Hand-over note after the visit to the spray-cell rental firm

They hire out spray cells to joinery and metal shops. They want a six-axis painting robot arm that carries a spray gun behind a fence. Their units are moved every few weeks, washed down with thinner, crashed by new users and repaired in the customer's hall. We plan 300 a year over all buyers. It is a middle-priced product.

**Work**
- 5 kg at the tool flange, centre of mass up to 200 mm away from it.
- 1,380 mm from shoulder axis to tool flange at full stretch.
- Joint speeds, foot to tool: 160, 177, 192, 392, 392 and 600°/s. Their spray programs rely on these.
- At least 300° of swing at the base, 95° of lean each way at the shoulder and 100° of bend each way at the wrist.
- Back to a taught point within 0.5 mm, two shifts a day.

**Fit**
- Tool face to ISO 9409-1-63-4-M6. Their gun brackets are 8 mm thick, with six M6 screws evenly spaced on the same 63 mm circle.
- The foot must stand on a pedestal head of 420 x 250 mm. We supply the pedestal's top plate too.
- Under 110 kg with that plate, and liftable from one crane hook.
- Their cabinet stands outside the booth. It has 220 V servo drives, 24 V and compressed air.

**Surroundings**
- Solvent paint mist, ketones and esters. IP65, and approval for explosive atmospheres before solvent is sprayed.
- None of the arm's own cables may hang along it, because overspray builds up on them.

**Hard use**
- The motors of the two lowest axes must be changeable with the robot on its stand.
- If any axis overruns, the damage must stay in something a fitter can replace on the spot.

We have our own turning, milling, grinding, sheet-metal, welding and paint shops. Outside suppliers do castings, forgings, mouldings, printed plastics, heat treatment, gears, circuit boards and drive components.

---

**What the shoulder has to hold**

The worst case is the arm held out level with the gun's mass 200 mm beyond the flange. I budget 20 kg for the upper arm with its drives, 5 for the elbow, 6 for the forearm and 4 for the wrist. About the shoulder (A2) that gives (5 × 1.58 + 4 × 1.25 + 6 × 0.9 + 5 × 0.62 + 20 × 0.28) × 9.81 = 265 N m. About the elbow (A3) it is about 95 N m. With the wrist bent, A4 and A5 see about 20 N m. A gun hung 200 mm to one side asks 5 × 9.81 × 0.2 = 10 N m of A6.

I split the reach into 600 mm of upper arm, 625 of forearm and 156 from wrist centre to flange, 1,381 in all. The last three axes meet in one point, so the gun can be turned without moving the wrist centre. An offset wrist would be easier to package, but the gun's direction could then not be solved apart from its position.

**Wires through the middle, motors beside**

With no cables outside, the wires must cross A1 to A5 on their axes, so those reducers are hollow. An 80 mm servo placed on the axis would block that way. At A2 there is also no length for it: the turret has 96 mm behind the reducer and the motor is 144 long. So the A1 motor hangs in a box behind the base's neck, and the A2 motor rides in a bulge of the upper arm. Each drives its reducer's 36 mm hollow input by a 15 mm toothed belt over 160 mm centres.

The price is a belt between brake and arm. Accuracy barely suffers. If the belt gives 0.1 mm on a 31.8 mm pulley radius, the flange moves 0.1 / 31.8 / 121 × 1,381 = 0.04 mm.

At A3 and A4 a belted servo would need a second bulge where the arm should be slim. There I build a pack: a frameless motor on a hollow shaft, with rear bearing, thin brake and encoder, 84 mm across. At A5 a 200 W servo lies across a one-sided fork and belts over to the joint. At A6 a 100 W servo drives a strain wave set directly.

| Axis | Motor × ratio × efficiency | Continuous, rounded down | Held load |
|---|---|---|---|
| A1 | 3.18 × 121 × 0.8 | 305 N m | none |
| A2 | 3.18 × 122 × 0.8 | 305 N m | 265 |
| A3 | 1.25 × 121 × 0.8 | 120 N m | 95 |
| A4, A5 | limited by the reducer | 34 N m | 20 |
| A6 | 0.32 × 50 × 0.75 | 12 N m | 10 |

Peaks are 900 N m at A1 and A2, 335 at A3, 74 at A4 and A5, and 34 at A6. The A2 motor rides on the arm, which adds one to its ratio, so its brake holds 4 × 122 = 488 N m, 1.8 times the load. Eight M8 screws join the upper arm to its reducer, and friction carries 8 × 26 kN × 0.15 × 52 mm = 1,620 N m.

**Castings**

At 300 a year, sand castings suit these boxes. They give closed shapes with cored rooms, ledges and bosses, and their patterns are affordable where die-casting tools aren't. Welded boxes would leave long seams to keep tight. Base and turret are cast iron, with the weight low down. The links above them are A356, since iron at the same walls would weigh 2.7 times as much. The column is 128 mm across with 6 mm walls. At the A2 peak it sees 900 N m / 67,000 mm³ = 13 MPa. The 84 mm forearm tube sees 16 MPa at the A3 peak. Castability and stiffness set these walls. I draft the patterns by 1.2° and leave 3 mm of stock in cored bores.

Flat covers and brackets are laser cut. Round parts are turned: aluminium for motor packs and nose, C45 for shafts and the output at the wrist. The three small bearings for the wire tubes of A3 to A5 are sintered nylon, which needs no tool.

**Keeping solvent out**

A flameproof case round every motor would be heavy, and most of them would sit out on the arm. Instead I purge the rooms that hold motors and wires. Air at 2.5 bar passes a 1.5 mm orifice in the rear plate, about 60 l/min. It flows through A1 to A5 and leaves by one valve at the far end of the wrist housing, which holds 40 mbar. A switch on the rear plate closes only between 35 and 60 mbar, so an open cover or a blocked way cuts the power. Four minutes pass 240 litres before start.

The joint seals are spring-energised PTFE, because common fluoro-rubber swells in ketones. At A1 to A5 they run on hard sleeves that can be renewed, which suits a rental fleet. Cast covers close on expanded PTFE, flat plates on polyethylene foam.

**When an axis runs away**

At A1 a hard ring under the reducer has a tooth that meets a rocking steel block 1.4° past the range. At the drive's peak the tooth pushes with 900 / 0.078 = 11.5 kN. The block's wings then see 11,500 × 32 / 132 × 47 / 425 = 310 MPa, under the 355 of S355, so it should spring back. A full-speed runaway, estimated at 160 J with the gun's mass 200 mm out, bends it, and a fitter slips the belt off and changes it through the side window. At A2 the flank of the arm lands on a polyurethane pad at 101°. The drive's peak presses it with 900 / 0.054 = 16.7 kN over 1,450 mm², or 11.5 MPa.

Over the base's rear box the arm can touch the casting at 115°, so a pad met at 111° would have only 4° to stop it. Scaled from A1, a full-speed hit brings 160 × (177 / 160)² = 196 J, the arm's weight adds 265 N m and the drive, if it still pushes, 900. Over 4° the pad would have to hold 196 / 0.07 + 265 + 900 = 3,970 N m on average. So the pads sit high and near the middle of the turret's ledge, where the flank has 13° before it meets their pins. That asks 196 / 0.227 + 265 + 900 = 2,030 N m, still over twice the drive's peak. By then a pad's outer edge would be squeezed by 22 of its 25 mm, so its usable stroke and force must be worked out before any test, and the pad enlarged if they fall short. Polyurethane also swells in ketones and esters, so the pads need a tight cover or another material.

**Harness, assembly, service**

Wires run loose on the axis through smooth tubes and are tied on both sides of each joint, so each twists by itself. A4 turns a full turn each way, so the wrist harness has nothing thicker than about 1.3 mm. Harnesses part behind the side plate, under the deep cover and under the elbow cap.

I build upward from the base: A1 reducer, turret, stop and belt drive, then the A2 reducer and upper arm. The A3 and A4 packs are run on the bench and slide in complete. Fork, wrist housing and nose follow, then wires, then covers.

The A1 motor comes out through the 144 x 104 rear window, which passes its 136 x 88 plate. The A2 motor comes out through the flat cover's window with the lifting eye unscrewed. Its brake leaves with it, so the arm must be propped first.

**Check against the brief**

- **Payload:** the continuous torque covers the held load at every axis, with 15% in hand at A2. Those ratings are for motors in open air, so the heat in their closed rooms has to be worked out. How long the belts and the reducers' main bearings last under the load is to be tested.
- **Reach:** met, 1,381 mm.
- **Speeds:** to be tested. A3 and A4 stay within their motors' 5,500 rpm, with 5,230 at A4. The other servos run above their 3,000 rpm rating, up to 5,230 at A5, so their top speed is to be tested. A2 can keep its full speed over the base's rear box only if the pad stops a full-speed hit there, which is to be tested too.
- **Ranges:** met, with 340° at the base, ±100° at the shoulder and ±112° at the wrist. With the elbow fully down and the shoulder leaning, the wrist can reach the turret, so the controller fences off that corner.
- **Return within 0.5 mm:** to be tested.
- **Two shifts:** to be tested. I expect to change the A6 grease at about 10,000 hours, some two and a half years.
- **Tool face and brackets:** met. The flange has eight M6 threads, because the bracket's six and the standard's four share two.
- **Foot:** met in size, 373 x 222 mm. How our top plate is fastened to the head isn't in the model yet and must be asked of the buyer. The rear connectors overhang it by 45 mm and their cables hang down close behind it, so it must stand at the head's rear edge.
- **Mass:** met by estimate as drawn, 95 kg with the plate. The missing brakes and stops must fit into the 15 kg left; the first arm must be weighed.
- **Lifting:** one M10 eye, rated at 230 kg, carries the mass. The folded pose in which the arm hangs level is to be tested.
- **Cabinet:** met for the drives, 24 V and air, but it needs a 5 V supply for the encoders, a purge controller and an air regulator added. Three floor cables and one air line leave the base's rear.
- **No cables along the arm:** met.
- **IP65:** to be tested.
- **Explosive atmospheres:** missed so far. The purge is the basis for approval, but nothing is certified, and solvent must wait for it. The encoders' backup cells stay live when the purge is off, so their circuit must be proved intrinsically safe.
- **Motor change on the stand:** met for A1 and A2.
- **Overrun:** A1 and A2 to be tested, A2 once its pads are settled, at full speed over the rear box with the drive still pushing. Missed at A3 and A5, where castings meet about 3° past the range, and at A4, which only the controller stops. A3 to A5 each need a bolted-on stop that yields first: A5 can spare 12° for it, A4 must give up its full turns, and the energy each stop takes has to be worked out. A6 needs none: no wire of the arm crosses it, so an overrun winds up only the gun's hoses, which a fitter can change.
- **Middle price:** not costed.

The belts at A1, A2 and A5 are my main trade-off. If one breaks, its brake no longer holds the arm, so they are inspected and changed on a schedule. That can't rule out a break, and the encoders on the motors wouldn't notice the arm falling. So A2 and A5 need a second spring-applied brake on the reducer's input, beyond the belt, and a sensor that closes it when the belt breaks; their room and mass have to be worked out.

The model below still lacks the second brakes with their sensors, the stops at A3 to A5, solvent-proof pads at A2 and the top plate's fastening to the head. All four hold up its release.

design.py (build123d, millimetres) builds the pieces and their assembly, and ends with product, the parts list, where each made piece names the folder of its shop programs. Part 1 of 4:

FILE: design.py
"""Six-axis painting arm: 5 kg, 1,380 mm stretched from shoulder to flange, all drives and wiring inside sealed castings."""
import math
from collections import defaultdict, namedtuple
from contextlib import contextmanager
from functools import cache

from build123d import *


# ---------------------------------------------------------------- faces, hole patterns and seats
WAYS = {"+x": ((1, 0, 0), (0, 1, 0)), "-x": ((-1, 0, 0), (0, -1, 0)), "+y": ((0, 1, 0), (-1, 0, 0)),
        "-y": ((0, -1, 0), (1, 0, 0)), "+z": ((0, 0, 1), (1, 0, 0)), "-z": ((0, 0, -1), (1, 0, 0))}
PURGE_D, OUTLET_D, MONITOR_D = 9.73, 16, 20  # ports G1/8, M16 x 1.5 and M20 x 1.5
PITCH = {3: 0.5, 4: 0.7, 5: 0.8, 6: 1, 8: 1.25, 10: 1.5, 12: 1.75, PURGE_D: 0.907, OUTLET_D: 1.5, MONITOR_D: 1.5}
CLEAR = {3: 3.4, 4: 4.5, 5: 5.5, 6: 6.6, 8: 9, 12: 13.5}
TAP_DRILL = {3: 2.5, 4: 3.3, 5: 4.2, 6: 5, 8: 6.8, 10: 8.5, 12: 10.2, PURGE_D: 8.8, OUTLET_D: 14.5, MONITOR_D: 18.5}
RUN_OUT = 2  # pitches of drilled hole under a blind thread
LEAD_IN = 0.5
PLAY = 0.04  # a spigot is this much under its seat
SLOT_PLAY = 1  # a dowel that only clocks a piece stands in a slot that is this much longer than wide
TIGHT = 0.012  # a ground journal is this much over its bearing's bore: m5
CENTRE = ((0, 0),)
UP, DOWN = (Align.CENTER, Align.CENTER, Align.MIN), (Align.CENTER, Align.CENTER, Align.MAX)

# kind: "blind" or "tapped" (through) for threads of size d; "plain", "flat" (spot face), "reamed", "coned" (reamed, ending in the drill's point)
# or "groove" (half a hole, in a rim) for holes of diameter d; "slot" for one of width d that points at the face's origin
Holes = namedtuple("Holes", "kind d face spots depth")
Seat = namedtuple("Seat", "face steps")  # a stepped bore: (diameter, depth), widest first


def facing(way, x=0, y=0, z=0):
    """The face through a point that looks along an axis."""
    return Plane((x, y, z), x_dir=WAYS[way][1], z_dir=WAYS[way][0])


def polar(radius, angle, x=0, y=0):
    return x + radius * math.cos(math.radians(angle)), y + radius * math.sin(math.radians(angle))


def circle_of(count, across, start=0):
    return tuple(polar(across / 2, start + k * 360 / count) for k in range(count))


def grid_of(xs, ys):
    return tuple((x, y) for x in xs for y in ys)


def both_sides(*spots):
    return tuple(dict.fromkeys((side * x, y) for x, y in spots for side in (1, -1)))


def top_of(spots):
    """The place for a dowel at the top of a circle of screws."""
    return ((0, math.hypot(*spots[0])),)


def zero_groove(face, spot):
    """One of a pair across a joint's seam: a 4 mm gauge lies in both only at the axis's zero"""
    return Holes("groove", 4, face, (spot,), 7)


def earth_seat(face, spots=CENTRE):
    """The bright top of a cast pad for an earth screw, which fastens nothing else"""
    return Holes("flat", 12, face.offset(2), spots, 2)


def earth_holes(face, through):
    """Such a pad, tapped from the machined side of its wall."""
    return {"earth seat": earth_seat(face), "earth": Holes("tapped", 4, -face.offset(-through), CENTRE, through + 2)}


# ---------------------------------------------------------------- skeleton and pose
PLATE_T = 15
SHOULDER_Z = 430  # A2 above the foot
UPPER_ARM = 600  # A2 to A3
FOREARM_Y = -22  # A4 beside A1
FOREARM = 625  # A3 to the wrist centre
FLANGE_Z = -156  # wrist centre to the tool face
POSE_A2, POSE_A3, POSE_A5 = -3, -6, 90
GAP = 1  # between links
GASKET_T, GASKET_FREE = 1, 1.5  # fitted, and free; under the flat plates, spacers set the squeeze
DRAFT = 1.2  # of the patterns
STOCK = 3  # left in cored bores and on ledges for machining
SPOT_FACE = 1.5  # left under screw heads
EARTH_PAD = 1.5  # above the cast face
DOWELS = {4: (10, 5), 6: (12, 7), 8: (20, 10), 16: (40, 28)}  # length, and the depth to which it is pressed in

# ---------------------------------------------------------------- bought drive units
# Hollow cycloidal reducer of A1 and A2; its output face is z = 0
RV_L, RV_BODY, RV_CARRIER, RV_FLANGE = 58, 140, 124, 172
RV_SEAT, RV_FLANGE_T, RV_RIM = 29, 14, 6  # the flange's seat and the case's rim lie this far under the output face
RV_SHAFT, RV_BORE, RV_RECESS = 54, 36, 62
RV_CASE_SPOTS, RV_THROUGH_SPOTS, RV_TAPPED_SPOTS = circle_of(12, 156, 15), circle_of(8, 104), circle_of(8, 104, 22.5)
RV_LINER_SPOTS, RV_INPUT_SPOTS = circle_of(3, 72), circle_of(6, 45)
RV_DOWEL = polar(52, 78.75)
SPIGOT_D, SPIGOT_H = 168.1, 5  # ring on turret and upper arm that takes the carrier
SLEEVE_BORE, SLEEVE_D, SLEEVE_W = 168, 172, 6  # hard sleeve pressed over that ring, on which the seal's lip runs

# Hollow units of A3 to A5; the flange's seat is z = 0
Unit = namedtuple("Unit", "flange flange_t spots screw body depth out out_d out_spots out_screw track seal")  # track: over the hard sleeve on the flange's rim
ELBOW_UNIT = Unit(125, 7, circle_of(12, 114, 15), 5, 102, 24, 20, 86, circle_of(12, 66, 15), 6, 126, 133)
WRIST_UNIT = Unit(94, 8, circle_of(12, 84, 15), 3, 74, 25.5, 19, 62, circle_of(8, 42, 22.5), 4, 95, 101)
FOREARM_UNIT = WRIST_UNIT._replace(flange=101, spots=circle_of(12, 94, 15), body=86, track=102, seal=108)  # its seat lets the motor pack through
UNIT_BORE, UNIT_SHAFT, UNIT_INPUT, UNIT_INPUT_L, UNIT_PILOT = 21, 26, 40, 6, 50
UNIT_INPUT_SPOTS, UNIT_MOTOR_SPOTS = circle_of(6, 33), circle_of(4, 58, 45)
SEAL_W, SEAL_SQUEEZE, BIG_SEAL = 4, 0.2, 180
WEB = 8  # wall of a link under the output screws
# A diamond pin, pressed into the link at the bench, clocks it: its head slips into the output's dowel hole, the two lands across the radius
DIAMOND_D, DIAMOND_SHANK, DIAMOND_HEAD, DIAMOND_LAND, DIAMOND_L, DIAMOND_DEPTH = 4, 4.015, 3.97, 1, 10, 5.5
# A liner keeps the wires off each hollow input: one end sits in a collar that is shut in between output and link, the other turns in a bridge
LINER_D, LINER_WALL, LONG_LINER, SHORT_LINER = 18, 1, 124.5, 76.5
LINER_MOUTH, LINER_MOUTH_R = 15.6, 2.5
LINER_COLLAR_D, LINER_COLLAR_L, LINER_FLANGE, LINER_FLANGE_T = 24, 11.2, 32, 2
BRIDGE_HUB, BRIDGE_ARM, BRIDGE_T, BRIDGE_BORE, BRIDGE_SEAT, BRIDGE_POST = 27, 9, 7.5, LINER_D + 0.4, 4.5, 20
BRIDGE_SPOTS = tuple(spot for spot in UNIT_MOTOR_SPOTS if spot[0] > 0)  # at A5, clear of the belt

# AC servo motors with brake and encoder; the flange's face is z = 0
Servo = namedtuple("Servo", "side length flange_t pilot spots screw shaft shaft_l key end_screw")
BIG_SERVO = Servo(80, 144, 8, 70, circle_of(4, 90, 45), 6, 19, 35, 6, 6)
MID_SERVO = Servo(60, 101, 7, 50, circle_of(4, 70, 45), 5, 14, 30, 5, 5)
SMALL_SERVO = Servo(40, 95, 5, 30, circle_of(2, 46, 45), 4, 8, 25, 0, 3)
SERVO_SHOULDER = 3  # the plain shaft end begins this far from the flange
SERVO_SOCKETS = {BIG_SERVO: (facing("+x", x=52, z=-78), facing("+x", x=52, z=-112)),  # power, encoder
                 MID_SERVO: (facing("-z", y=13, z=-105), facing("-z", y=-13, z=-105)),
                 SMALL_SERVO: (facing("-z", y=8, z=-97), facing("-z", y=-8, z=-97))}

# HTD belt stages, 1 to 1; the belt's middle is z = 0
Stage = namedtuple("Stage", "pitch teeth length width servo motor_z plate_t input_z washer")
BIG_STAGE = Stage(5, 40, 520, 15, BIG_SERVO, 20, 8, 25, 22)
WRIST_STAGE = Stage(3, 48, 375, 9, MID_SERVO, 16, 6, 7, 18)


def centres(stage):
    return (stage.length - stage.pitch * stage.teeth) / 2


BIG_CENTRES, WRIST_CENTRES = centres(BIG_STAGE), centres(WRIST_STAGE)
PULLEY_RIM = 2.5  # flange and play on each side of the belt
PULLEY_SEAT = 9  # under the sunk screws of the wrist's input pulley
BIG_PLATE, BIG_PLATE_SPOTS = (88, 136, 10), grid_of((-25, 25), (-57, 57))  # length, width, corner
WRIST_PLATE, WRIST_PLATE_SPOTS = (64, 86, 20), grid_of((-10, 10), (-37, 37))
# How far a motor slides toward its joint, and away from it. A main belt needs 8 to pass over a pulley's flange; the wrist's input pulley has none
SLIDE = {BIG_STAGE: (9, 3), WRIST_STAGE: (1, 1.5)}
WASHER_T, LOCK_WASHER_T = 2, 0.8
WASHERS = {"Spacer M4": (4.1, 8, GASKET_T), "Spacer M5": (5.3, 10, GASKET_T), "Washer M6": (6.4, 12, 1.6), "Washer M8": (8.4, 16, 1.6)}  # bore, across, thick
BIG_PLATE_SEAT, WRIST_PLATE_SEAT = (BIG_PLATE[0] + 4, BIG_PLATE[1] + 2, BIG_PLATE[2] + 1), (46, WRIST_PLATE[1] + 1, 7)

# Motor pack of A3 and A4, measured from the reducer's back
PACK_D, PACK_L, PACK_FLOOR, PACK_JOINT, PACK_PILOT, PACK_END = 84, 40, 4, 11, 71, 45
END_PLATE_T = 6.5  # with its pilot, which stays clear of the winding
STATOR_D, STATOR_BORE, STATOR_Z, STACK, WINDING = 70, 51, 14, 18, 5
ROTOR_BORE, AIR_GAP = 40, 0.6
JOURNAL, BEARING_D, BEARING_W, BEARING_Z = 25, 37, 7, 36  # bearing 6805
BRAKE_D, BRAKE_L = 62, 14
NOTCH_W, NOTCH_FLOOR, NOTCH_BACK, READER_POST, STUD = 12, 32, 32, 22, 6
POLE_PAIRS, POLE_W, TRACK_STEP, READER_H, READER_GAP = 64, 1.28, 3.6, 0.9, 0.4  # the nonius disc that the iC-MU reads
MASTER_R = POLE_PAIRS * POLE_W / math.pi
RING_D, RING_HUB, RING_LIP, RING_T, RING_Z, RING_TOP = 56, 40, 22, 2, 59.5, PACK_END + READER_POST - READER_H - READER_GAP
SHAFT_END, SHAFT_FLAT = RING_TOP - 1, 11.8  # the ring's lip stops on the shaft's end; the flat drives the brake's hub and takes the ring's set screw
RING_SCREW = facing("+x", x=RING_HUB / 2, z=RING_Z + 2.3)
PACK_SPOTS, BRAKE_SPOTS, READER_SPOTS = circle_of(4, 77, 45), circle_of(3, 54, 30), both_sides(polar(36, 20))
READER_IN, READER_OUT, READER_FOOT, BOARD_T = 13, 41, 4, 1.6
STATOR_SOCKET, BRAKE_SOCKET = facing("+z", x=37.5, z=PACK_END), facing("+z", x=-35, y=-6, z=PACK_END + 10)

# A6: cup set 17 and crossed roller bearing 20 x 70 x 12, measured from the wrist centre
CUP_D, CUP_W, CUP_PD, CUP_DEPTH, CUP_BOSS, CUP_BOSS_T, CUP_BORE, CUP_HUB, CUP_HUB_H = 60, 6.5, 43.2, 21.4, 27.2, 3.6, 11, 18.8, 4.6
CUP_SPOTS, CUP_BOSS_SPOTS = circle_of(12, 54, 15), circle_of(6, 19, 30)
ROLLER_BORE, ROLLER_D, ROLLER_W, ROLLER_PITCH, ROLLER_SINK, ROLLER_Z = 20, 70, 12, 41.5, 3.3, -140
ROLLER_IN_SPOTS, ROLLER_OUT_SPOTS = circle_of(6, 28), circle_of(6, 57)
HUB_D, HUB_T, HUB_SINK, CLAMP_T = 38, 8, 4.5, 3
HUB_PILOT, TOOL_PILOT, HUB_DOWELS = 7.8, 4, circle_of(2, 13)  # hub and tool flange are pinned to each other inside the bearing's bore
TOOL_PILOT_D, TOOL_DOWEL_BORE, HUB_DOWEL_POSITION = ROLLER_BORE - 0.02, 4.03, 0.02  # the flange slips on: its play takes up what the holes stray from the pilots
HUB_Z = ROLLER_Z + ROLLER_W
CUP_Z = HUB_Z + HUB_T + CUP_DEPTH
ADAPTER_D, ADAPTER_Z, ADAPTER_T, ADAPTER_PILOT, ADAPTER_SPOTS = 75, -82, 6, 62, circle_of(4, 69, 45)
# The wave generator thrusts both ways: an end screw and a cap over the shaft's end clamp it against a spacer on the shaft's shoulder
SPACER_D, SPACER_BORE, SPACER_L = 11, SMALL_SERVO.shaft + 0.1, ADAPTER_Z + ADAPTER_T - SERVO_SHOULDER - (CUP_Z + CUP_W + CUP_HUB_H)
END_CAP_D, END_CAP_L, END_CAP_RECESS = 13, 6, 3

# ---------------------------------------------------------------- base
FOOT_BACK, FOOT_FRONT, FOOT_HALF, FOOT_T, FOOT_SEAT, SCALLOP = -262, 111, 111, 32, 17, 96
FRONT_BOLTS, REAR_BOLTS = grid_of((95,), (-95, 95)), grid_of((-244,), (-95, 95))
BASE_R, BASE_BACK, BASE_TOP, BASE_BEVEL = 96, -222, 242, 30
BASE_WALL, BASE_BACK_WALL = 9, 15
HUMP_HALF, HUMP_TOP, HUMP_FOOT, HUMP_CREST, HUMP_BLEND = 50, 259, -190, -158, 7
NECK_R, NECK_TOP = 94.5, 273
NECK_FOOT = 222
LEDGE_HALF, LEDGE_T = 46, 14  # ledges for the motor plates
A1_FACE = NECK_TOP + GAP
A1_BELT = A1_FACE - RV_L + GAP - BIG_STAGE.input_z
A1_LEDGE = facing("-z", x=-BIG_CENTRES, z=A1_BELT - BIG_STAGE.motor_z + BIG_STAGE.plate_t)
SIDE_FACE, SIDE_PLATE, SIDE_WINDOW, SIDE_T = facing("-y", -81, -BASE_R - 1, 141), (134, 149, 5), (98, 112, 12), 2
SIDE_SPOTS = grid_of((-58, 58), (-66, -22, 22, 66)) + grid_of((0,), (-66, 66))
REAR_FACE, REAR_PLATE, REAR_WINDOW, REAR_T = facing("-x", BASE_BACK - 2, 0, 117), (176, 146, 8), (144, 104, 12), 4
REAR_SPOTS = both_sides((80, 64), (80, 0), (80, -64), (0, 64), (0, -64))
FLOOR_R, FLOOR_BACK, FLOOR_SINK, FLOOR_T = 104, -224, 8, 4
FLOOR_FACE = facing("-z", z=FLOOR_SINK)
FLOOR_SPOTS = grid_of((-190, -70), (-96, 96)) + (polar(96, 60), polar(96, -60), (96, 0), (-216, 0))
FOOT_DOWELS = ((-244, 66), (98, -66))  # the front one locates the foot, and the rear one clocks it
FOOT_FACE = facing("-z", *FOOT_DOWELS[1])
BASE_EARTH, BASE_EARTH_SPOTS = facing("-y", -73, BASE_R - BASE_WALL - 4, 93), grid_of((-18, 18), (0,))  # across from the side window
JUNCTION, JUNCTION_FACE, JUNCTION_POST, POST_PAD = (80, 76), facing("-y", -73, BASE_EARTH.origin.Y, 140), 8, 9  # the board stands above them, its cells facing the window
JUNCTION_SPOTS, CELL_SPOTS, CELL_PEGS = grid_of((-35, 35), (-33, 33)), grid_of((-26,), (28, 10)), ((2.75, 6), (49.25, -6))
# End stop of A1, inside the base: a hard ring under all eight of the carrier's screws has a tooth that meets the block's tongue 1.4 degrees past each end of the range.
DOG_T, DOG_SEAT, DOG_IN, DOG_OUT = 12, 6, 40, 64
DOG_TOOTH, BLOCK_TOOTH = ((60, 10), (84, 5)), ((72, 3.3), (102, 14.2))  # from the axis, half width
BLOCK_T, BLOCK_AT, BLOCK_HUB, BLOCK_EYE, BLOCK_SPAN = 12, 110, 38, 22, 66
BLOCK_WING = ((16, 7.5), (58, 4))  # from the pin, half width
BLOCK_SPOTS, BLOCK_PIVOT, BLOCK_FACE = grid_of((BLOCK_AT,), (-BLOCK_SPAN, BLOCK_SPAN)), ((BLOCK_AT, 0),), facing("-z", z=NECK_FOOT - 4).rotated((0, 0, 180))
STOP_PIN, STOP_PIN_BORE, STOP_LUG = 16, 15.97, (48, 60, 14)
DOG_HOLES = {"screw seat": Holes("flat", 14, facing("+z", z=DOG_T), RV_THROUGH_SPOTS, DOG_T - DOG_SEAT),
             "carrier": Holes("plain", CLEAR[8], facing("+z", z=DOG_SEAT), RV_THROUGH_SPOTS, DOG_SEAT)}
BASE_SEAT = Seat(facing("+z", z=NECK_TOP), ((BIG_SEAL, SEAL_W), (RV_FLANGE + 2, RV_SEAT - GAP), (RV_BODY, NECK_TOP - NECK_FOOT + 1)))
BASE_HOLES = {
    "reducer": Holes("blind", 8, facing("+z", z=A1_FACE - RV_SEAT), RV_CASE_SPOTS, 14),
    "bolt seat": Holes("flat", 24, facing("+z", z=FOOT_T + 6), FRONT_BOLTS + REAR_BOLTS, FOOT_T + 6 - FOOT_SEAT),
    "foot bolt": Holes("plain", CLEAR[12], facing("-z"), FRONT_BOLTS + REAR_BOLTS, FOOT_SEAT),
    "foot dowel": Holes("reamed", 8, FOOT_FACE, CENTRE, DOWELS[8][1] + 1),
    "foot slot": Holes("slot", 8 + PLAY, FOOT_FACE, (tuple(FOOT_FACE.to_local_coords(Vector(FOOT_DOWELS[0])))[:2],), DOWELS[8][1] + 1),
    "floor plate": Holes("blind", 4, FLOOR_FACE, FLOOR_SPOTS, 9),
    "stop seat": Holes("flat", BLOCK_EYE, BLOCK_FACE.offset(STOCK), BLOCK_SPOTS, STOCK),
    "stop": Holes("blind", 8, BLOCK_FACE, BLOCK_SPOTS, 13.5),
    "stop pin seat": Holes("flat", BLOCK_HUB + 2, BLOCK_FACE.offset(STOCK), BLOCK_PIVOT, STOCK),
    "stop pin": Holes("reamed", STOP_PIN_BORE, BLOCK_FACE, BLOCK_PIVOT, DOWELS[STOP_PIN][1]),
    "zero groove": zero_groove(BASE_SEAT.face, (0, NECK_R)),
    "earth seat": earth_seat(BASE_EARTH, BASE_EARTH_SPOTS),
    "earth": Holes("blind", 4, BASE_EARTH, BASE_EARTH_SPOTS, 8.5),
    "post seat": Holes("flat", POST_PAD + 1, JUNCTION_FACE.offset(2), JUNCTION_SPOTS, 2),
    "post": Holes("blind", 3, JUNCTION_FACE, JUNCTION_SPOTS, 7),
    "motor plate seat": Holes("flat", 30, A1_LEDGE.offset(STOCK), BIG_PLATE_SPOTS, STOCK),
    "motor plate": Holes("tapped", 6, A1_LEDGE, BIG_PLATE_SPOTS, LEDGE_T),
    "side plate": Holes("blind", 5, SIDE_FACE, SIDE_SPOTS, 9),
    "earth point": Holes("blind", 8, facing("-y", y=-FOOT_HALF, z=16), ((-154, 0), (-38, 0)), 12),
    "rear plate": Holes("blind", 5, REAR_FACE, REAR_SPOTS, 9)}
PEDESTAL_HOLES = {"dowel": Holes("reamed", 8, facing("+z", z=PLATE_T), FOOT_DOWELS, PLATE_T)}
# Heavy-duty connectors, size 10B: cut-out 35 x 65, screws on 32 x 83
SOCKET_SPOTS, SOCKET_CUTOUT, SOCKET_SCREWS = both_sides((-50, 0)), (35, 65, 3), grid_of((-16, 16), (-41.5, 41.5))
SOCKET_FLANGE, SOCKET_FLANGE_T, SOCKET_H, SOCKET_TAIL = (43, 93, 4), 4, 28, 12
HOOD, HOOD_H, GLAND_Z, GLAND_END = (43, 73, 6), 50, 34, -52
PURGE_SPOT, PURGE_TAIL, PURGE_ORIFICE, MONITOR_SPOT, MONITOR_BODY, MONITOR_L = (0, -36), 5, 1.5, (0, 20), 40, 50
SOCKET_EARTH = (0, 28, -SOCKET_TAIL)  # terminal of the leading earth contact
FLOOR_TIES = {"base": ((0, 0), 0), "signal": ((-135, -64), 90), "power": ((-135, 64), -90)}  # spot and turn of each cable bracket, clear of the A1 motor's way out

# ---------------------------------------------------------------- turret, about the A2 centre
TURRET_R, TURRET_BACK, TURRET_BLEND, TURRET_FLOOR = 95, -96, 15, A1_FACE - SHOULDER_Z
TURRET_WALL, TURRET_FLOOR_T, TURRET_FLAT, TURRET_LEDGE, TURRET_WEB, TURRET_MOUTH = 8, 16, 50, -149, 9, 166
EYE_BOSS, EYE_SEAT, EYE_SHANK = 38, 106, 17
ARM_IN, ARM_OUT, BULGE_R = 58, 200, 95  # the two faces of the upper arm's bulge, and half its width
SHOULDER_FACE, SHOULDER_SPOTS = facing("-y", y=TURRET_BACK), circle_of(10, 176, 18)
SHOULDER_R, SHOULDER_H, SHOULDER_SEAT = 94, 9, 4
# End stops of A2: 1 degree past the limit a flank of the bulge lies down on a polyurethane pad of 36 cm3, one on each slope of a saddle on the turret's ledge.
# From there the flank has 13 degrees before it meets the pads' pins, and 14 before the base's hump
A2_LIMIT, BUFFER_T, BUFFER_PIN, BUFFER_BORE, SADDLE_HALF = 100, 25, 8, 7.8, 60
BUFFER_SLOPE = A2_LIMIT + 1 - 90
BUFFER_OUTLINE, BUFFER_SPOTS = ((25, 59), (83, 59), (83, 70), (69, 82), (48, 90), (25, 93)), grid_of((34, 50), (72,))  # along the flank, and along A2
BUFFER_FACES = [Plane(Rot(0, side * BUFFER_SLOPE, 0) * facing("+z", z=-BULGE_R - BUFFER_T).location) for side in (1, -1)]
FLANK_RIB, FLANK_RIB_Z, FLANK_RIB_END = (28, 100, 7), 75, 102
TURRET_EARTH = facing("-y", -76, TURRET_WEB - EARTH_PAD)
TURRET_SEAT = Seat(facing("+y", y=ARM_IN - GAP), ((BIG_SEAL, SEAL_W), (RV_FLANGE + 2, RV_SEAT - GAP), (RV_BODY, ARM_IN - TURRET_WEB)))
TURRET_PILOT = Seat(facing("-z", z=TURRET_FLOOR - SPIGOT_H), ((RV_CARRIER, SPIGOT_H), (84, SPIGOT_H + 9), (60, SPIGOT_H + TURRET_FLOOR_T + 1)))
TURRET_HOLES = {
    "reducer": Holes("blind", 8, facing("+y", y=ARM_IN - RV_SEAT), RV_CASE_SPOTS, 13),
    "bracket": Holes("tapped", 4, facing("+y", y=ARM_IN - RV_SEAT), ((3, -76),), ARM_IN - RV_SEAT - TURRET_WEB),
    "carrier": Holes("blind", 8, facing("-z", z=TURRET_FLOOR), RV_THROUGH_SPOTS, 14),
    "dowel": Holes("slot", 6 + PLAY, facing("-z", z=TURRET_FLOOR), ((RV_DOWEL[0], -RV_DOWEL[1]),), 6),
    "A1 zero groove": zero_groove(facing("-z", z=TURRET_FLOOR), (0, -NECK_R)),
    "A2 zero groove": zero_groove(TURRET_SEAT.face, (TURRET_R, 0)),
    **earth_holes(TURRET_EARTH, ARM_IN - RV_SEAT - TURRET_WEB + EARTH_PAD),
    **{f"{end} buffer": Holes("coned", BUFFER_PIN, face, tuple((side * x, y) for x, y in BUFFER_SPOTS), DOWELS[BUFFER_PIN][1])
       for end, side, face in zip(("front", "rear"), (1, -1), BUFFER_FACES)},
    "cover": Holes("blind", 4, SHOULDER_FACE, SHOULDER_SPOTS, 6.5),
    "eye": Holes("blind", 10, facing("+z", y=-2, z=EYE_SEAT), CENTRE, EYE_SHANK + 2.5)}

# ---------------------------------------------------------------- upper arm, about the A2 centre
BULGE_TOP, BULGE_CORNER = 280, 80
ARM_WALL, ARM_WEB, ARM_LAND = 6, 12, 15
COLUMN_R, COLUMN_Y, FLARE_R, FLARE_FOOT, FLARE_TOP, COLUMN_BLEND, HEAD_R = 64, 123, 74, 245, 345, 9, 65.5
A2_BELT = ARM_IN - GAP + BIG_STAGE.input_z
A2_LEDGE = facing("-y", y=A2_BELT + BIG_STAGE.motor_z, z=BIG_CENTRES)
FLAT_FACE, FLAT_FOOT, FLAT_INSET, FLAT_T, FLAT_LAND = facing("-y", y=ARM_IN), 97, 4, 3, 16
FLAT_SPOTS = both_sides((30, 104), (76, 104), (83, 146), (83, 199), (66, 244), (28, 267))
DEEP_FACE, DEEP_H, DEEP_EDGE, DEEP_SEAT, DEEP_SINK = facing("+y", y=ARM_OUT), 58, 10, 4, 10
DEEP_SPOTS = both_sides((0, -87), polar(87, -45), *grid_of((87,), (4, 70, 135, 200)), (66, 251), (0, 272))
COVER_WALL = 4
HEAD_CUT, HEAD_SPOTS, HEAD_SEAT = 30, circle_of(6, 104), 3.5
HEAD_FACE = Plane((0, COLUMN_Y, UPPER_ARM), x_dir=(1, 0, 0), z_dir=(0, 1, 1)).offset(HEAD_CUT)
A3_FACE = facing("-y", y=ARM_IN, z=UPPER_ARM)
A3_GAUGE_R, GAUGE_PAD = 70.5, 20  # a pad behind the head brings its zero groove out to the elbow's
ARM_EARTH = facing("+y", 66, ARM_IN + ARM_WEB + SPOT_FACE + EARTH_PAD, 27)
ARM_PILOT = Seat(facing("-y", y=ARM_IN - SPIGOT_H), ((RV_CARRIER, SPIGOT_H), (76, SPIGOT_H + ARM_WEB + 2)))
ARM_SEAT = Seat(A3_FACE, ((ELBOW_UNIT.body, 17),))
ARM_HOLES = {
    "carrier": Holes("plain", CLEAR[8], FLAT_FACE, RV_TAPPED_SPOTS, ARM_WEB + SPOT_FACE),
    "carrier screw seat": Holes("flat", 18, facing("+y", y=ARM_IN + ARM_WEB + 2), RV_TAPPED_SPOTS, 2),
    "dowel": Holes("slot", 6 + PLAY, FLAT_FACE, ((-RV_DOWEL[0], RV_DOWEL[1]),), 6),
    "A2 zero groove": zero_groove(FLAT_FACE, (-BULGE_R, 0)),
    "A3 zero groove": zero_groove(A3_FACE, (-A3_GAUGE_R, 0)),
    **earth_holes(ARM_EARTH, SPIGOT_H + ARM_WEB + SPOT_FACE + EARTH_PAD),
    "flat cover": Holes("blind", 4, FLAT_FACE, FLAT_SPOTS, 7.5),
    "lower bracket": Holes("tapped", 4, ARM_PILOT.face, ((48, 56),), SPIGOT_H + ARM_WEB + SPOT_FACE),
    "upper bracket": Holes("tapped", 4, A2_LEDGE, both_sides((62, 0)), LEDGE_T),
    "motor plate": Holes("tapped", 6, A2_LEDGE, tuple((y, x) for x, y in BIG_PLATE_SPOTS), LEDGE_T),
    "reducer": Holes("blind", 5, A3_FACE, ELBOW_UNIT.spots, 11),
    "deep cover": Holes("blind", 5, DEEP_FACE, DEEP_SPOTS, 9),
    "hose clip": Holes("blind", 6, facing("+x", BULGE_R, 135, 123), grid_of((0,), (-23, 0, 23)), 8),
    "cap": Holes("blind", 3, HEAD_FACE, HEAD_SPOTS, 7)}

# ---------------------------------------------------------------- elbow and forearm, about the point where A3 meets A4
Cap = namedtuple("Cap", "r wall spots screw sink boss seat")  # a domed cap, and the wall of the housing under it
ELBOW_CAP = Cap(70, 6, both_sides((62, 0), (42, 64), (42, -64)), 4, 8, 6, 8)
WRIST_CAP = Cap(53, 5, both_sides((47, 0), (33, 47), (33, -47)), 3, 6.5, 4.5, 6)
CAP_BOSS_L = 11
ELBOW_FACE = Plane((0, 0, 0), x_dir=(0, 0, 1), z_dir=(-1, -1, 0)).offset(-GASKET_T / 2)
A3_SEAT, A4_SEAT = ARM_IN - FOREARM_Y, 155
STEP_FROM, STEP_TO, COLLAR_R = 88, 110, 58
LUG_AT, LUG_D, LUG_Z = (10, 10), 20, -81
ELBOW_WEB = A3_SEAT - ELBOW_UNIT.out - WEB
A4_FACE = facing("+x", x=A4_SEAT)


def skirt(unit, face):
    """The steps in a link that covers a unit's flange, centres on its output and holds the liner."""
    return Seat(face, ((unit.seal, SEAL_W), (unit.track + 2, unit.flange_t + unit.screw), (unit.body + 2, unit.out - GAP - 2), (unit.out_d, unit.out - GAP),
                       (LINER_FLANGE + 0.5, unit.out - GAP + LINER_FLANGE_T)))


def output_holes(unit, face):
    floor = face.offset(GAP - unit.out)
    return {"output": Holes("plain", CLEAR[unit.out_screw], floor, unit.out_spots, WEB + SPOT_FACE), "liner": Holes("reamed", LINER_COLLAR_D, floor, CENTRE, WEB + SPOT_FACE),
            "dowel": Holes("reamed", DIAMOND_D, floor, top_of(unit.out_spots), DIAMOND_DEPTH)}


ELBOW_SKIRT = skirt(ELBOW_UNIT, facing("+y", y=A3_SEAT - GAP))
ELBOW_SEAT = Seat(A4_FACE, ((FOREARM_UNIT.body, 15),))
ELBOW_EARTH = facing("-y", -38, ELBOW_WEB - SPOT_FACE - EARTH_PAD, 28)
ELBOW_HOLES = {
    **output_holes(ELBOW_UNIT, ELBOW_SKIRT.face),
    "output screw seat": Holes("flat", 11, facing("-y", y=ELBOW_WEB - 2), ELBOW_UNIT.out_spots, 2),
    "bracket": Holes("tapped", 4, facing("+y", y=ELBOW_WEB + WEB), both_sides((22.2, 0)), WEB + SPOT_FACE),
    "reducer": Holes("blind", 3, A4_FACE, FOREARM_UNIT.spots, 9),
    "A3 zero groove": zero_groove(ELBOW_SKIRT.face, (A3_GAUGE_R, 0)),
    "A4 zero groove": zero_groove(A4_FACE, (COLLAR_R, 0)),
    **earth_holes(ELBOW_EARTH, WEB + 2 + SPOT_FACE + EARTH_PAD),
    "clip screw seat": Holes("flat", 12, facing("-y", x=80, y=-ELBOW_CAP.r), grid_of((0,), (-12, 12)), 2.5),
    "hose clip": Holes("blind", 5, facing("-y", x=80, y=2.5 - ELBOW_CAP.r), grid_of((0,), (-12, 12)), 7.5),
    "lug": Holes("blind", 6, facing("-z", *LUG_AT, LUG_Z), CENTRE, 9),
    "cap": Holes("blind", 4, ELBOW_FACE, ELBOW_CAP.spots, 8.5)}
TUBE_R, COLLAR_END, TUBE_FROM, TUBE_TO = 42, 172, 196, 436
TUBE_WALL, TUBE_MOUTH, TUBE_FLANGE, TUBE_SPOTS, TUBE_PILOT, TUBE_PILOT_H = 4.5, 54, 16, circle_of(8, 66, 22.5), 78, 3
FOREARM_SKIRT = skirt(FOREARM_UNIT, facing("-x", x=A4_SEAT + GAP))
FOREARM_WEB = A4_SEAT + FOREARM_UNIT.out + WEB
FOREARM_END = facing("+x", x=TUBE_TO + TUBE_PILOT_H)
FOREARM_HOLES = {
    **output_holes(FOREARM_UNIT, FOREARM_SKIRT.face),
    "zero groove": zero_groove(FOREARM_SKIRT.face, (-COLLAR_R, 0)),
    "fork dowel": Holes("reamed", 4, FOREARM_END, top_of(TUBE_SPOTS), DOWELS[4][1]),
    "output screw seat": Holes("flat", 50, facing("+x", x=FOREARM_WEB + 2), CENTRE, 2),
    "fork": Holes("blind", 5, FOREARM_END, TUBE_SPOTS, 10)}

# ---------------------------------------------------------------- fork and wrist, about the wrist centre
FORK_ROOT, FORK_CROSS, A5_SEAT, FORK_OUT, FORK_COLLAR = TUBE_TO - FOREARM, -118, 64, 102, 15
FORK_FLOOR, FORK_LEDGE_HALF, FORK_MOUTH = 13, 32, 26
FORK_FACE = Plane((FORK_CROSS, 0, 0), x_dir=(0, 0, 1), z_dir=(1, -1, 0)).offset(-GASKET_T / 2)
FORK_WEB = FORK_ROOT + TUBE_PILOT_H + WEB
A5_FACE = facing("-y", y=A5_SEAT)
A5_BELT = A5_SEAT + WRIST_UNIT.depth + UNIT_INPUT_L + WRIST_STAGE.input_z
A5_LEDGE = facing("+y", x=-WRIST_CENTRES, y=A5_BELT - WRIST_STAGE.motor_z)
BELT_FACE, BELT_H, BELT_EDGE, BELT_SEAT = facing("+y", x=FORK_CROSS / 2, y=FORK_OUT), 32, 27, 6
BELT_SPOTS = both_sides((0, 47), (0, -47), polar(47, 30, -FORK_CROSS / 2), polar(47, -30, -FORK_CROSS / 2)) + grid_of((FORK_CROSS / 2,), (-47, 47))
VENT_FACE, VENT_BOSS, VENT_WAY = facing("-z", 41, 72.5, -41.5), 13, 24.5
FORK_EARTH = facing("+x", FORK_WEB + SPOT_FACE + EARTH_PAD, -33)
FORK_PILOT = Seat(facing("-x", x=FORK_ROOT + 0.2), ((TUBE_PILOT, TUBE_PILOT_H - 0.2),))
FORK_SEAT = Seat(A5_FACE, ((WRIST_UNIT.body, FORK_FLOOR + 1),))
FORK_HOLES = {
    "forearm": Holes("plain", CLEAR[5], facing("-x", x=FORK_ROOT + TUBE_PILOT_H), TUBE_SPOTS, WEB + SPOT_FACE),
    "forearm screw seat": Holes("flat", 10, facing("+x", x=FORK_WEB + 2), TUBE_SPOTS, 2),
    "dowel": Holes("reamed", 4, facing("-x", x=FORK_ROOT + TUBE_PILOT_H), top_of(TUBE_SPOTS), 5.5),
    **earth_holes(FORK_EARTH, WEB + SPOT_FACE + EARTH_PAD),
    "root bracket": Holes("tapped", 4, facing("-x", x=FORK_ROOT + TUBE_PILOT_H), ((0, -20),), WEB + SPOT_FACE),
    "root bracket seat": Holes("flat", 24, facing("+x", x=FORK_WEB + 2), ((0, -16.5),), 2),
    "reducer": Holes("blind", 3, A5_FACE, WRIST_UNIT.spots, 9),
    "motor plate": Holes("blind", 4, A5_LEDGE, WRIST_PLATE_SPOTS, 7.5),
    "side bracket": Holes("blind", 4, facing("+y", x=-53, y=A5_SEAT + FORK_FLOOR), CENTRE, 7.5),
    "belt cover": Holes("blind", 3, BELT_FACE, BELT_SPOTS, 6.5),
    "clip nut seat": Holes("flat", 12, facing("+z", x=-162, z=WRIST_CAP.r + 0.5), CENTRE, SPOT_FACE + 0.5),
    "hose clip": Holes("blind", 4, facing("+z", x=-162, z=WRIST_CAP.r - SPOT_FACE), CENTRE, 8),
    "zero mark": Holes("flat", 6, facing("+x", WRIST_CAP.r, A5_SEAT + 7), CENTRE, 1.5),
    "vent seat": Holes("flat", VENT_BOSS + 1, VENT_FACE.offset(2), CENTRE, 2),
    "vent": Holes("blind", 5, VENT_FACE, CENTRE, 7),
    "vent way": Holes("flat", 3, VENT_FACE, CENTRE, VENT_WAY + 1),
    "vent mouth": Holes("flat", 2.5, facing("+y", VENT_FACE.origin.X, A5_SEAT + FORK_FLOOR, VENT_FACE.origin.Z + VENT_WAY), CENTRE, 5),
    "cap": Holes("blind", 3, FORK_FACE, WRIST_CAP.spots, 6.5)}
WRIST_FACE = Plane((0, 0, 0), x_dir=(1, 0, 0), z_dir=(0, -1, 1)).offset(-GASKET_T / 2)
NOSE_Z, NOSE_END, NOSE_R, NOSE_WAIST, NOSE_TIP_R, NOSE_EDGE = -106, -146, 52.5, -128, 49, 6
NOSE_PILOT, NOSE_SPOTS, NOSE_SINK, NOSE_SEAL = 76, circle_of(8, 87, 22.5), 16, 76
WRIST_WEB = A5_SEAT - WRIST_UNIT.out - WEB
WRIST_SKIRT = skirt(WRIST_UNIT, facing("+y", y=A5_SEAT - GAP))
WRIST_SEAT = Seat(facing("-z", z=NOSE_Z), ((NOSE_PILOT, 12),))
WRIST_EARTH = facing("-y", 30, WRIST_WEB - SPOT_FACE - EARTH_PAD, 16)
OUTLET_FACE, OUTLET_SEAT, OUTLET_WALL = facing("+y", y=WRIST_CAP.r - SPOT_FACE, z=-78), 24, 8  # the purge air's only way out, on the side toward the fork
OUTLET_FLATS, OUTLET_H, OUTLET_STUD, OUTLET_BORE = 19, 9, 7, 10
WRIST_HOLES = {
    **output_holes(WRIST_UNIT, WRIST_SKIRT.face),
    **earth_holes(WRIST_EARTH, WEB + 2 + SPOT_FACE + EARTH_PAD),
    "output screw seat": Holes("flat", 8, facing("-y", y=WRIST_WEB - 2), WRIST_UNIT.out_spots, 2),
    "nose": Holes("blind", 3, WRIST_SEAT.face, NOSE_SPOTS, 7),
    "outlet seat": Holes("flat", OUTLET_SEAT, OUTLET_FACE.offset(2), CENTRE, 2),
    "outlet": Holes("tapped", OUTLET_D, OUTLET_FACE, CENTRE, OUTLET_WALL),
    "hose clip": Holes("blind", 4, facing("+x", x=WRIST_CAP.r, z=-81), grid_of((-10, 10), (-7.5, 7.5)), 7),
    "zero mark": Holes("flat", 6, facing("+x", WRIST_CAP.r, A5_SEAT - 17), CENTRE, 1.5),
    "cap": Holes("blind", 3, WRIST_FACE, WRIST_CAP.spots, 6.5)}
A6_ZERO = (-41, 0)
NOSE_HOLES = {
    "zero hole": Holes("reamed", 4, facing("-z", z=NOSE_END), (A6_ZERO,), 6),
    "wrist screw seat": Holes("flat", 6, facing("-z", z=NOSE_END), NOSE_SPOTS, NOSE_SINK),
    "wrist": Holes("plain", CLEAR[3], facing("-z", z=NOSE_END + NOSE_SINK), NOSE_SPOTS, NOSE_Z - NOSE_END - NOSE_SINK),
    "bearing": Holes("blind", 3, facing("-z", z=HUB_Z), ROLLER_OUT_SPOTS, 8.5),
    "circular spline": Holes("blind", 3, facing("+z", z=CUP_Z), CUP_SPOTS, 7),
    "adapter": Holes("blind", 3, facing("+z", z=ADAPTER_Z), ADAPTER_SPOTS, 7)}
# Tool face ISO 9409-1-63-4-M6: pilot 80 h8, recess 40 H7, dowel 6 H7, four threads from 45 degrees beside it. Two of them belong to the gun bracket's ring of six
TOOL_D, TOOL_T, TOOL_RECESS, TOOL_RECESS_H, TOOL_CIRCLE, TOOL_TURN, TOOL_SINK = 80, 9, 40, 6, 63, 20, 3.5
TOOL_SPOTS, TOOL_SPARE, TOOL_DOWEL = circle_of(6, TOOL_CIRCLE, TOOL_TURN), circle_of(2, TOOL_CIRCLE, TOOL_TURN + 90), (polar(TOOL_CIRCLE / 2, TOOL_TURN + 45),)
TOOL_SEAT = Seat(facing("-z", z=FLANGE_Z), ((TOOL_RECESS, TOOL_RECESS_H),))
TOOL_SEAL_D = 70
NOSE_RELIEF = TOOL_SEAL_D + 2 * GAP  # between seal and bearing, the end of the seal's track turns free in it
TOOL_THREAD = 7  # the tap's drill ends in the flange's rim, short of the hardened track
SEALS = {SLEEVE_D: BIG_SEAL, **{unit.track: unit.seal for unit in (ELBOW_UNIT, FOREARM_UNIT, WRIST_UNIT)}, TOOL_SEAL_D: NOSE_SEAL}  # shaft: seat; thin sections that the seal maker turns to order
TOOL_HOLES = {
    "tool": Holes("blind", 6, facing("-z", z=FLANGE_Z), TOOL_SPOTS + TOOL_SPARE, TOOL_THREAD),
    "dowel": Holes("reamed", 6, facing("-z", z=FLANGE_Z), TOOL_DOWEL, 6),
    "bearing screw seat": Holes("flat", 6, facing("-z", z=FLANGE_Z + TOOL_RECESS_H), ROLLER_IN_SPOTS, TOOL_SINK),
    "bearing": Holes("plain", CLEAR[3], facing("-z", z=FLANGE_Z + TOOL_RECESS_H + TOOL_SINK), ROLLER_IN_SPOTS, ROLLER_Z - FLANGE_Z - TOOL_RECESS_H - TOOL_SINK),
    "zero groove": zero_groove(TOOL_SEAT.face, A6_ZERO)._replace(depth=TOOL_T),
    "hub dowel": Holes("reamed", TOOL_DOWEL_BORE, facing("+z", z=ROLLER_Z + TOOL_PILOT), HUB_DOWELS, 5.5)}

# ---------------------------------------------------------------- small turned and bent pieces
MOTOR_FLANGE_HOLES = {
    "reducer": Holes("plain", CLEAR[3], facing("-z"), UNIT_MOTOR_SPOTS, PACK_FLOOR),
    "housing": Holes("tapped", 3, facing("-z"), PACK_SPOTS, PACK_JOINT)}
HOUSING_HOLES = {
    "flange": Holes("plain", CLEAR[3], facing("+z", z=PACK_L), PACK_SPOTS, PACK_L - PACK_JOINT),
    **{f"stud relief {k}": Holes("groove", 4, facing("+z", z=PACK_L), (spot,), 2) for k, spot in enumerate(READER_SPOTS, 1)}}  # under the reader posts
END_PLATE_HOLES = {
    "housing": Holes("plain", CLEAR[3], facing("+z", z=PACK_END), PACK_SPOTS, PACK_END - PACK_L),
    "brake": Holes("tapped", 3, facing("+z", z=PACK_END), BRAKE_SPOTS, END_PLATE_T),
    "reader post": Holes("tapped", 3, facing("+z", z=PACK_END), READER_SPOTS, END_PLATE_T),
    "bracket": Holes("tapped", 4, facing("+z", z=PACK_END), ((0, -37.5),), END_PLATE_T)}
SHAFT_HOLES = {"input": Holes("plain", CLEAR[3], facing("-z", z=UNIT_INPUT_L), UNIT_INPUT_SPOTS, STATOR_Z + STACK - UNIT_INPUT_L)}

HUB_HOLES = {
    "bearing screw seat": Holes("flat", 6, facing("+z", z=HUB_T), ROLLER_IN_SPOTS, HUB_SINK),
    "bearing": Holes("plain", CLEAR[3], facing("+z", z=HUB_T - HUB_SINK), ROLLER_IN_SPOTS, HUB_T - HUB_SINK),
    "flexspline": Holes("blind", 5, facing("+z", z=HUB_T), CUP_BOSS_SPOTS, HUB_T + 0.5),
    "dowel": Holes("reamed", 4, facing("-z", z=-HUB_PILOT), HUB_DOWELS, DOWELS[4][1])}
CLAMP_HOLES = {"flexspline": Holes("plain", CLEAR[5], facing("+z", z=CLAMP_T), CUP_BOSS_SPOTS, CLAMP_T)}
END_CAP_HOLES = {
    "screw": Holes("plain", CLEAR[SMALL_SERVO.end_screw], facing("-z"), CENTRE, END_CAP_L),
    "recess": Holes("flat", SPACER_BORE, facing("-z"), CENTRE, END_CAP_RECESS)}
ADAPTER_HOLES = {
    "nose": Holes("plain", CLEAR[3], facing("+z", z=ADAPTER_T), ADAPTER_SPOTS, ADAPTER_T),
    "motor": Holes("tapped", 4, facing("+z", z=ADAPTER_T), SMALL_SERVO.spots, ADAPTER_T + 2),
    "bracket": Holes("tapped", 4, facing("+z", z=ADAPTER_T), ((-27, 0),), ADAPTER_T + 2)}
GUIDE_D, GUIDE_BORE, GUIDE_L, GUIDE_FLANGE, GUIDE_T = 34, 29, 98, 82, 4
GUIDE_HOLES = {"carrier": Holes("plain", CLEAR[4], facing("+z", z=GUIDE_T), RV_LINER_SPOTS, GUIDE_T)}
BRACKET_W, BRACKET_T, BRACKET_BEND, BRACKET_TOE, BRACKET_HEEL, SHORT_LEG, TALL_LEG = 12, 3, 3, 5, 9, 30, 85
TIE_SLOT, TIE_SLOT_DOWN = (5, 3, 1), 6


def stepped(*steps):
    """Corners (radius, z) of a turned face from its steps (diameter, from z, to z)."""
    return [(d / 2, z) for d, low, high in steps for z in (low, high)]


# Outside and inside of each turned piece, both with z rising, and the radii of its rounded corners
Turned = namedtuple("Turned", "outside inside rounds", defaults=[{}])
MOTOR_FLANGE = Turned(stepped((UNIT_PILOT - PLAY, -1.8, 0), (PACK_D, 0, PACK_JOINT)),
                      stepped((46, -1.8, PACK_FLOOR), (PACK_PILOT, PACK_FLOOR, PACK_JOINT)))
HOUSING = Turned(stepped((PACK_PILOT - PLAY, PACK_JOINT - 3, PACK_JOINT), (PACK_D, PACK_JOINT, PACK_L)),
                 stepped((STATOR_D - 3, PACK_JOINT - 3, STATOR_Z), (STATOR_D + 0.05, STATOR_Z, PACK_L)))
END_PLATE = Turned(stepped((46, BEARING_Z, PACK_END - END_PLATE_T), (STATOR_D, PACK_END - END_PLATE_T, PACK_L), (PACK_D, PACK_L, PACK_END)),
                   stepped((BEARING_D + 0.02, BEARING_Z, PACK_END - 1.5), (34, PACK_END - 1.5, PACK_END)))  # the outer ring floats; the reducer locates the shaft
ROTOR_SHAFT = Turned(stepped((44, 3, STATOR_Z), (ROTOR_BORE - 0.03, STATOR_Z, STATOR_Z + STACK), (27, STATOR_Z + STACK, BEARING_Z),
                             (JOURNAL + TIGHT, BEARING_Z, PACK_END - 1.5), (JOURNAL - PLAY, PACK_END, SHAFT_END)),
                     stepped((UNIT_INPUT + 0.02, 3, UNIT_INPUT_L), (UNIT_BORE, UNIT_INPUT_L, SHAFT_END)))
NOSE = Turned([(NOSE_TIP_R, NOSE_END), (NOSE_R - 0.5, NOSE_WAIST), (NOSE_R, NOSE_Z), *stepped((NOSE_PILOT - PLAY, NOSE_Z, ADAPTER_Z))],
              stepped((NOSE_SEAL, NOSE_END, NOSE_END + SEAL_W), (NOSE_RELIEF, NOSE_END + SEAL_W, ROLLER_Z), (ROLLER_D, ROLLER_Z, HUB_Z), (46, HUB_Z, CUP_Z),
                      (CUP_D, CUP_Z, CUP_Z + 4), (ADAPTER_PILOT, CUP_Z + 4, ADAPTER_Z)), {(NOSE_TIP_R, NOSE_END): NOSE_EDGE})
TOOL_FLANGE = Turned(stepped((TOOL_D, FLANGE_Z, FLANGE_Z + TOOL_T), (TOOL_SEAL_D, FLANGE_Z + TOOL_T, ROLLER_Z - 1), (HUB_D, ROLLER_Z - 1, ROLLER_Z), (TOOL_PILOT_D, ROLLER_Z, ROLLER_Z + TOOL_PILOT)),
                     stepped((0, FLANGE_Z, ROLLER_Z + TOOL_PILOT)))
HUB = Turned(stepped((ROLLER_BORE, -HUB_PILOT, 0), (HUB_D, 0, HUB_T), (CUP_BORE - 0.02, HUB_T, HUB_T + 3)), stepped((0, -HUB_PILOT, HUB_T + 3)))
CLAMP_RING = Turned(stepped((28, 0, CLAMP_T)), stepped((CUP_BORE, 0, CLAMP_T)))
SPACER = Turned(stepped((SPACER_D, 0, SPACER_L)), stepped((SPACER_BORE, 0, SPACER_L)))
END_CAP = Turned(stepped((END_CAP_D, 0, END_CAP_L)), stepped((0, 0, END_CAP_L)))
ADAPTER = Turned(stepped((ADAPTER_PILOT - PLAY, -2, 0), (ADAPTER_D, 0, ADAPTER_T)), stepped((SMALL_SERVO.pilot, -2, ADAPTER_T)))
LINER_COLLAR = Turned(stepped((LINER_FLANGE, 0, LINER_FLANGE_T), (LINER_COLLAR_D - PLAY, LINER_FLANGE_T, LINER_COLLAR_L)),
                      stepped((LINER_D + 0.1, 0, WEB), (LINER_MOUTH, WEB, LINER_COLLAR_L)), {(LINER_MOUTH / 2, LINER_COLLAR_L): LINER_MOUTH_R})
GUIDE = Turned(stepped((GUIDE_D, -GUIDE_L, 0), (GUIDE_FLANGE, 0, GUIDE_T)), stepped((GUIDE_BORE, -GUIDE_L, GUIDE_T)))


# ================================================================ shared features
def rod(face, d, start, end, spot=(0, 0)):
    """A round bar square to a face, between two heights above it."""
    return Solid.make_cylinder(d / 2, end - start, Plane(face.from_local_coords((*spot, start)), x_dir=face.x_dir, z_dir=face.z_dir))


def slab(sketch, face, start, end):
    """A sketch laid on a face and drawn out between two heights above it."""
    return Solid.extrude(sketch.face().moved(face.offset(start).location), face.z_dir * (end - start))


def panel(size):
    with BuildSketch() as outline:
        RectangleRounded(*size)
    return outline.sketch


def spun(face, corners):
    """A solid of revolution about a face's normal, from corners (radius, height)."""
    with BuildPart() as solid:
        with BuildSketch(Plane.XZ):
            with BuildLine():
                Polyline((0, corners[0][1]), *corners, (0, corners[-1][1]), close=True)
            make_face()
        revolve(axis=Axis.Z)
    return solid.part.moved(face.location)


def drafted(parting, corners, half):
    """An outline on the parting plane, drawn out to both sides with the pattern's draft."""
    with BuildPart() as solid:
        with BuildSketch(parting):
            with BuildLine():
                Polyline(*corners, close=True)
            make_face()
        extrude(amount=half, both=True, taper=DRAFT)
    return solid.part


def broken(corners, spared=(), size=LEAD_IN):
    """An anticlockwise outline with a chamfer at each square outer corner that isn't spared."""
    out = []
    for a, b, c in zip(corners[-1:] + corners[:-1], corners, corners[1:] + corners[:1]):
        back, on = Vector(a) - Vector(b), Vector(c) - Vector(b)
        if b[0] > 0 and b not in spared and min(back.length, on.length) > 0.9 and on.normalized().cross(back.normalized()).Z > 0.9:
            edge = size if min(back.length, on.length) > 2 else 0.3
            out += [tuple(Vector(b) + way.normalized() * edge)[:2] for way in (back, on)]
        else:
            out.append(b)
    return out


def half_section(turned):
    return broken(turned.outside + turned.inside[::-1], turned.rounds)


def bore(*seats):
    """Cuts stepped bores, with a lead-in at the mouth, from the piece being built."""
    for face, steps in seats:
        tops = [0, *(depth for _, depth in steps)]
        corners = [(d / 2, -z) for (d, depth), top in zip(steps, tops) for z in (top, depth)]
        mouth = corners[0][0]
        add(spun(face, [(mouth + LEAD_IN + 1, 1), (mouth, -LEAD_IN), *corners[1:]]), mode=Mode.SUBTRACT)


def dowel_slot(width, spot):
    with BuildSketch() as outline:
        with Locations(spot):
            SlotCenterToCenter(SLOT_PLAY, width, rotation=math.degrees(math.atan2(spot[1], spot[0])))
    return outline.sketch


def drill(patterns):
    """Cuts hole patterns from the piece being built."""
    for kind, d, face, spots, depth in patterns.values():
        if kind == "slot":
            add([slab(dowel_slot(d, spot), face, -depth, 0) for spot in spots], mode=Mode.SUBTRACT)
            continue
        corners = [(d / 2, 0), (d / 2, -depth)]
        if kind == "blind":
            corners += [(TAP_DRILL[d] / 2, -depth), (TAP_DRILL[d] / 2, -depth - RUN_OUT * PITCH[d])]
        if kind == "coned":
            corners[1:] = [(d / 2, -depth - 0.5), (d / 2 - 0.1, -depth - 0.5), (0.1, -depth - 0.4 - 0.3 * d)]
        hole = spun(Plane.XY, corners)
        with Locations(*[face.location * Pos(spot) for spot in spots]):
            add(hole, mode=Mode.SUBTRACT)


def knee(first, second, cut):
    """Two barrels that meet in a mitre, less the outer corner beyond the slanted face."""
    mitre = Plane(cut.origin, z_dir=cut.y_dir)
    with BuildPart() as bend:
        for barrel in (first, second):
            side = Keep.TOP if (barrel.center() - cut.origin).dot(cut.y_dir) > 0 else Keep.BOTTOM
            add(barrel.solid().split(mitre, side).split(cut, Keep.BOTTOM))
    return bend.part


def cap_bosses(cap, face):
    return [rod(face, 2 * cap.boss, -CAP_BOSS_L - 2 * (cap.screw - 3), 1, spot) for spot in cap.spots]


def bosses(holes, d, depth):
    """Metal behind a wall for its threads."""
    return [rod(holes.face, d, -depth, 0, spot) for spot in holes.spots]


def earth_pads(holes):
    seat = holes["earth seat"]
    return bosses(seat, seat.d - 1, 7)


def skirt_core(seat):
    """The cored pocket from which a skirt's steps are machined."""
    (wide, shallow), (narrow, deep) = seat.steps[1:3]
    return spun(seat.face, [(wide / 2 - STOCK, 0), (wide / 2 - STOCK, STOCK - shallow), (narrow / 2 - STOCK, STOCK - shallow), (narrow / 2 - 2 * STOCK, STOCK - deep)])


def make_turned(turned, holes):
    with BuildPart() as piece:
        with BuildSketch(Plane.XZ) as section:
            Polygon(*half_section(turned), align=None)
            for corner, radius in turned.rounds.items():
                fillet(section.vertices().sort_by_distance((*corner, 0))[0], radius)
        revolve(axis=Axis.Z)
        drill(holes)
    return piece.part


def make_flat(outline, thickness, holes, openings=()):
    """A plate or gasket from its outline, holes (diameter, spots) and openings."""
    with BuildPart() as sheet:
        with BuildSketch():
            add(outline)
            for opening in openings:
                add(opening, mode=Mode.SUBTRACT)
            for d, spots in holes:
                with Locations(*spots):
                    Circle(d / 2, mode=Mode.SUBTRACT)
        extrude(amount=thickness)
    return sheet.part


def make_foam_gasket(outline, opening, spots, screw):
    """Its holes hold the spacers on which the plate is screwed tight."""
    return make_flat(outline, GASKET_FREE, [(WASHERS[f"Spacer M{screw}"][1], spots)], [opening])


# ================================================================ base
def base_plan(radius, back, corner):
    with BuildSketch() as plan:
        Circle(radius)
        Rectangle(-back, 2 * radius, align=(Align.MAX, Align.CENTER))
        fillet(plan.vertices().group_by(Axis.X)[0], corner)
    return plan.sketch


def hump_section():
    """Across the hump: its flanks are rounded over at the top and blend into the roof."""
    roof, foot = BASE_TOP - 1.5, HUMP_HALF + HUMP_BLEND + 1
    with BuildSketch() as section:
        Polygon(*[(y, z) for z, y in tooth(((roof - 4, foot), (roof, foot), (roof, HUMP_HALF), (HUMP_TOP + 0.5, HUMP_HALF)))][::-1], align=None)
        fillet(section.vertices().filter_by_position(Axis.X, -HUMP_HALF - 1, HUMP_HALF + 1), HUMP_BLEND)
    return section.sketch


@cache
def base_skin():
    side = [(BASE_BACK, -9), (FOOT_FRONT, -9), (FOOT_FRONT, BASE_TOP), (BASE_BACK + BASE_BEVEL, BASE_TOP), (BASE_BACK, BASE_TOP - BASE_BEVEL)]
    with BuildPart() as skin:
        extrude(base_plan(BASE_R, FOOT_BACK, 8), amount=NECK_TOP)
        add(drafted(Plane.XZ, side, FOOT_HALF), mode=Mode.INTERSECT)
        fillet([e for e in skin.edges() if e.center().Z > 1 and abs(e.center().Y) > 55 and (e.center().Z > BASE_TOP - 5 or e.center().X < -BASE_R)], 6)
        add(drafted(Plane.XZ, [(FOOT_BACK, -9), (FOOT_FRONT, -9), (FOOT_FRONT, FOOT_T), (FOOT_BACK, FOOT_T)], FOOT_HALF))
        split(bisect_by=Plane.XY)
        fillet([e for e in skin.edges() if FOOT_T - 4 < e.bounding_box().min.Z and e.bounding_box().max.Z < FOOT_T + 1
                and 1 < abs(e.center().Y) < BASE_R + 1 and BASE_BACK - 1 < e.center().X < BASE_R + 1], 4)
        for side in (1, -1):  # scallops for the front bolts
            add(rod(facing("+z", FOOT_FRONT, side * (FOOT_HALF + 2), FOOT_SEAT + SPOT_FACE).rotated((-side * DRAFT, 0, 0)), SCALLOP, 0, FOOT_T), mode=Mode.SUBTRACT)
        hump = drafted(Plane.XZ, [(HUMP_FOOT, BASE_TOP - 4), (-60, BASE_TOP - 4), (-60, HUMP_TOP), (HUMP_CREST, HUMP_TOP)], BASE_R - 20)
        add(hump & slab(hump_section(), Plane.YZ, BASE_BACK, 0))
        add(rod(Plane.XY, 2 * NECK_R, NECK_FOOT, NECK_TOP))
        add([slab(panel(SIDE_PLATE), SIDE_FACE, -3, 0), slab(panel(REAR_PLATE), REAR_FACE, -8, 0)])  # lands for the plates
    return skin.part
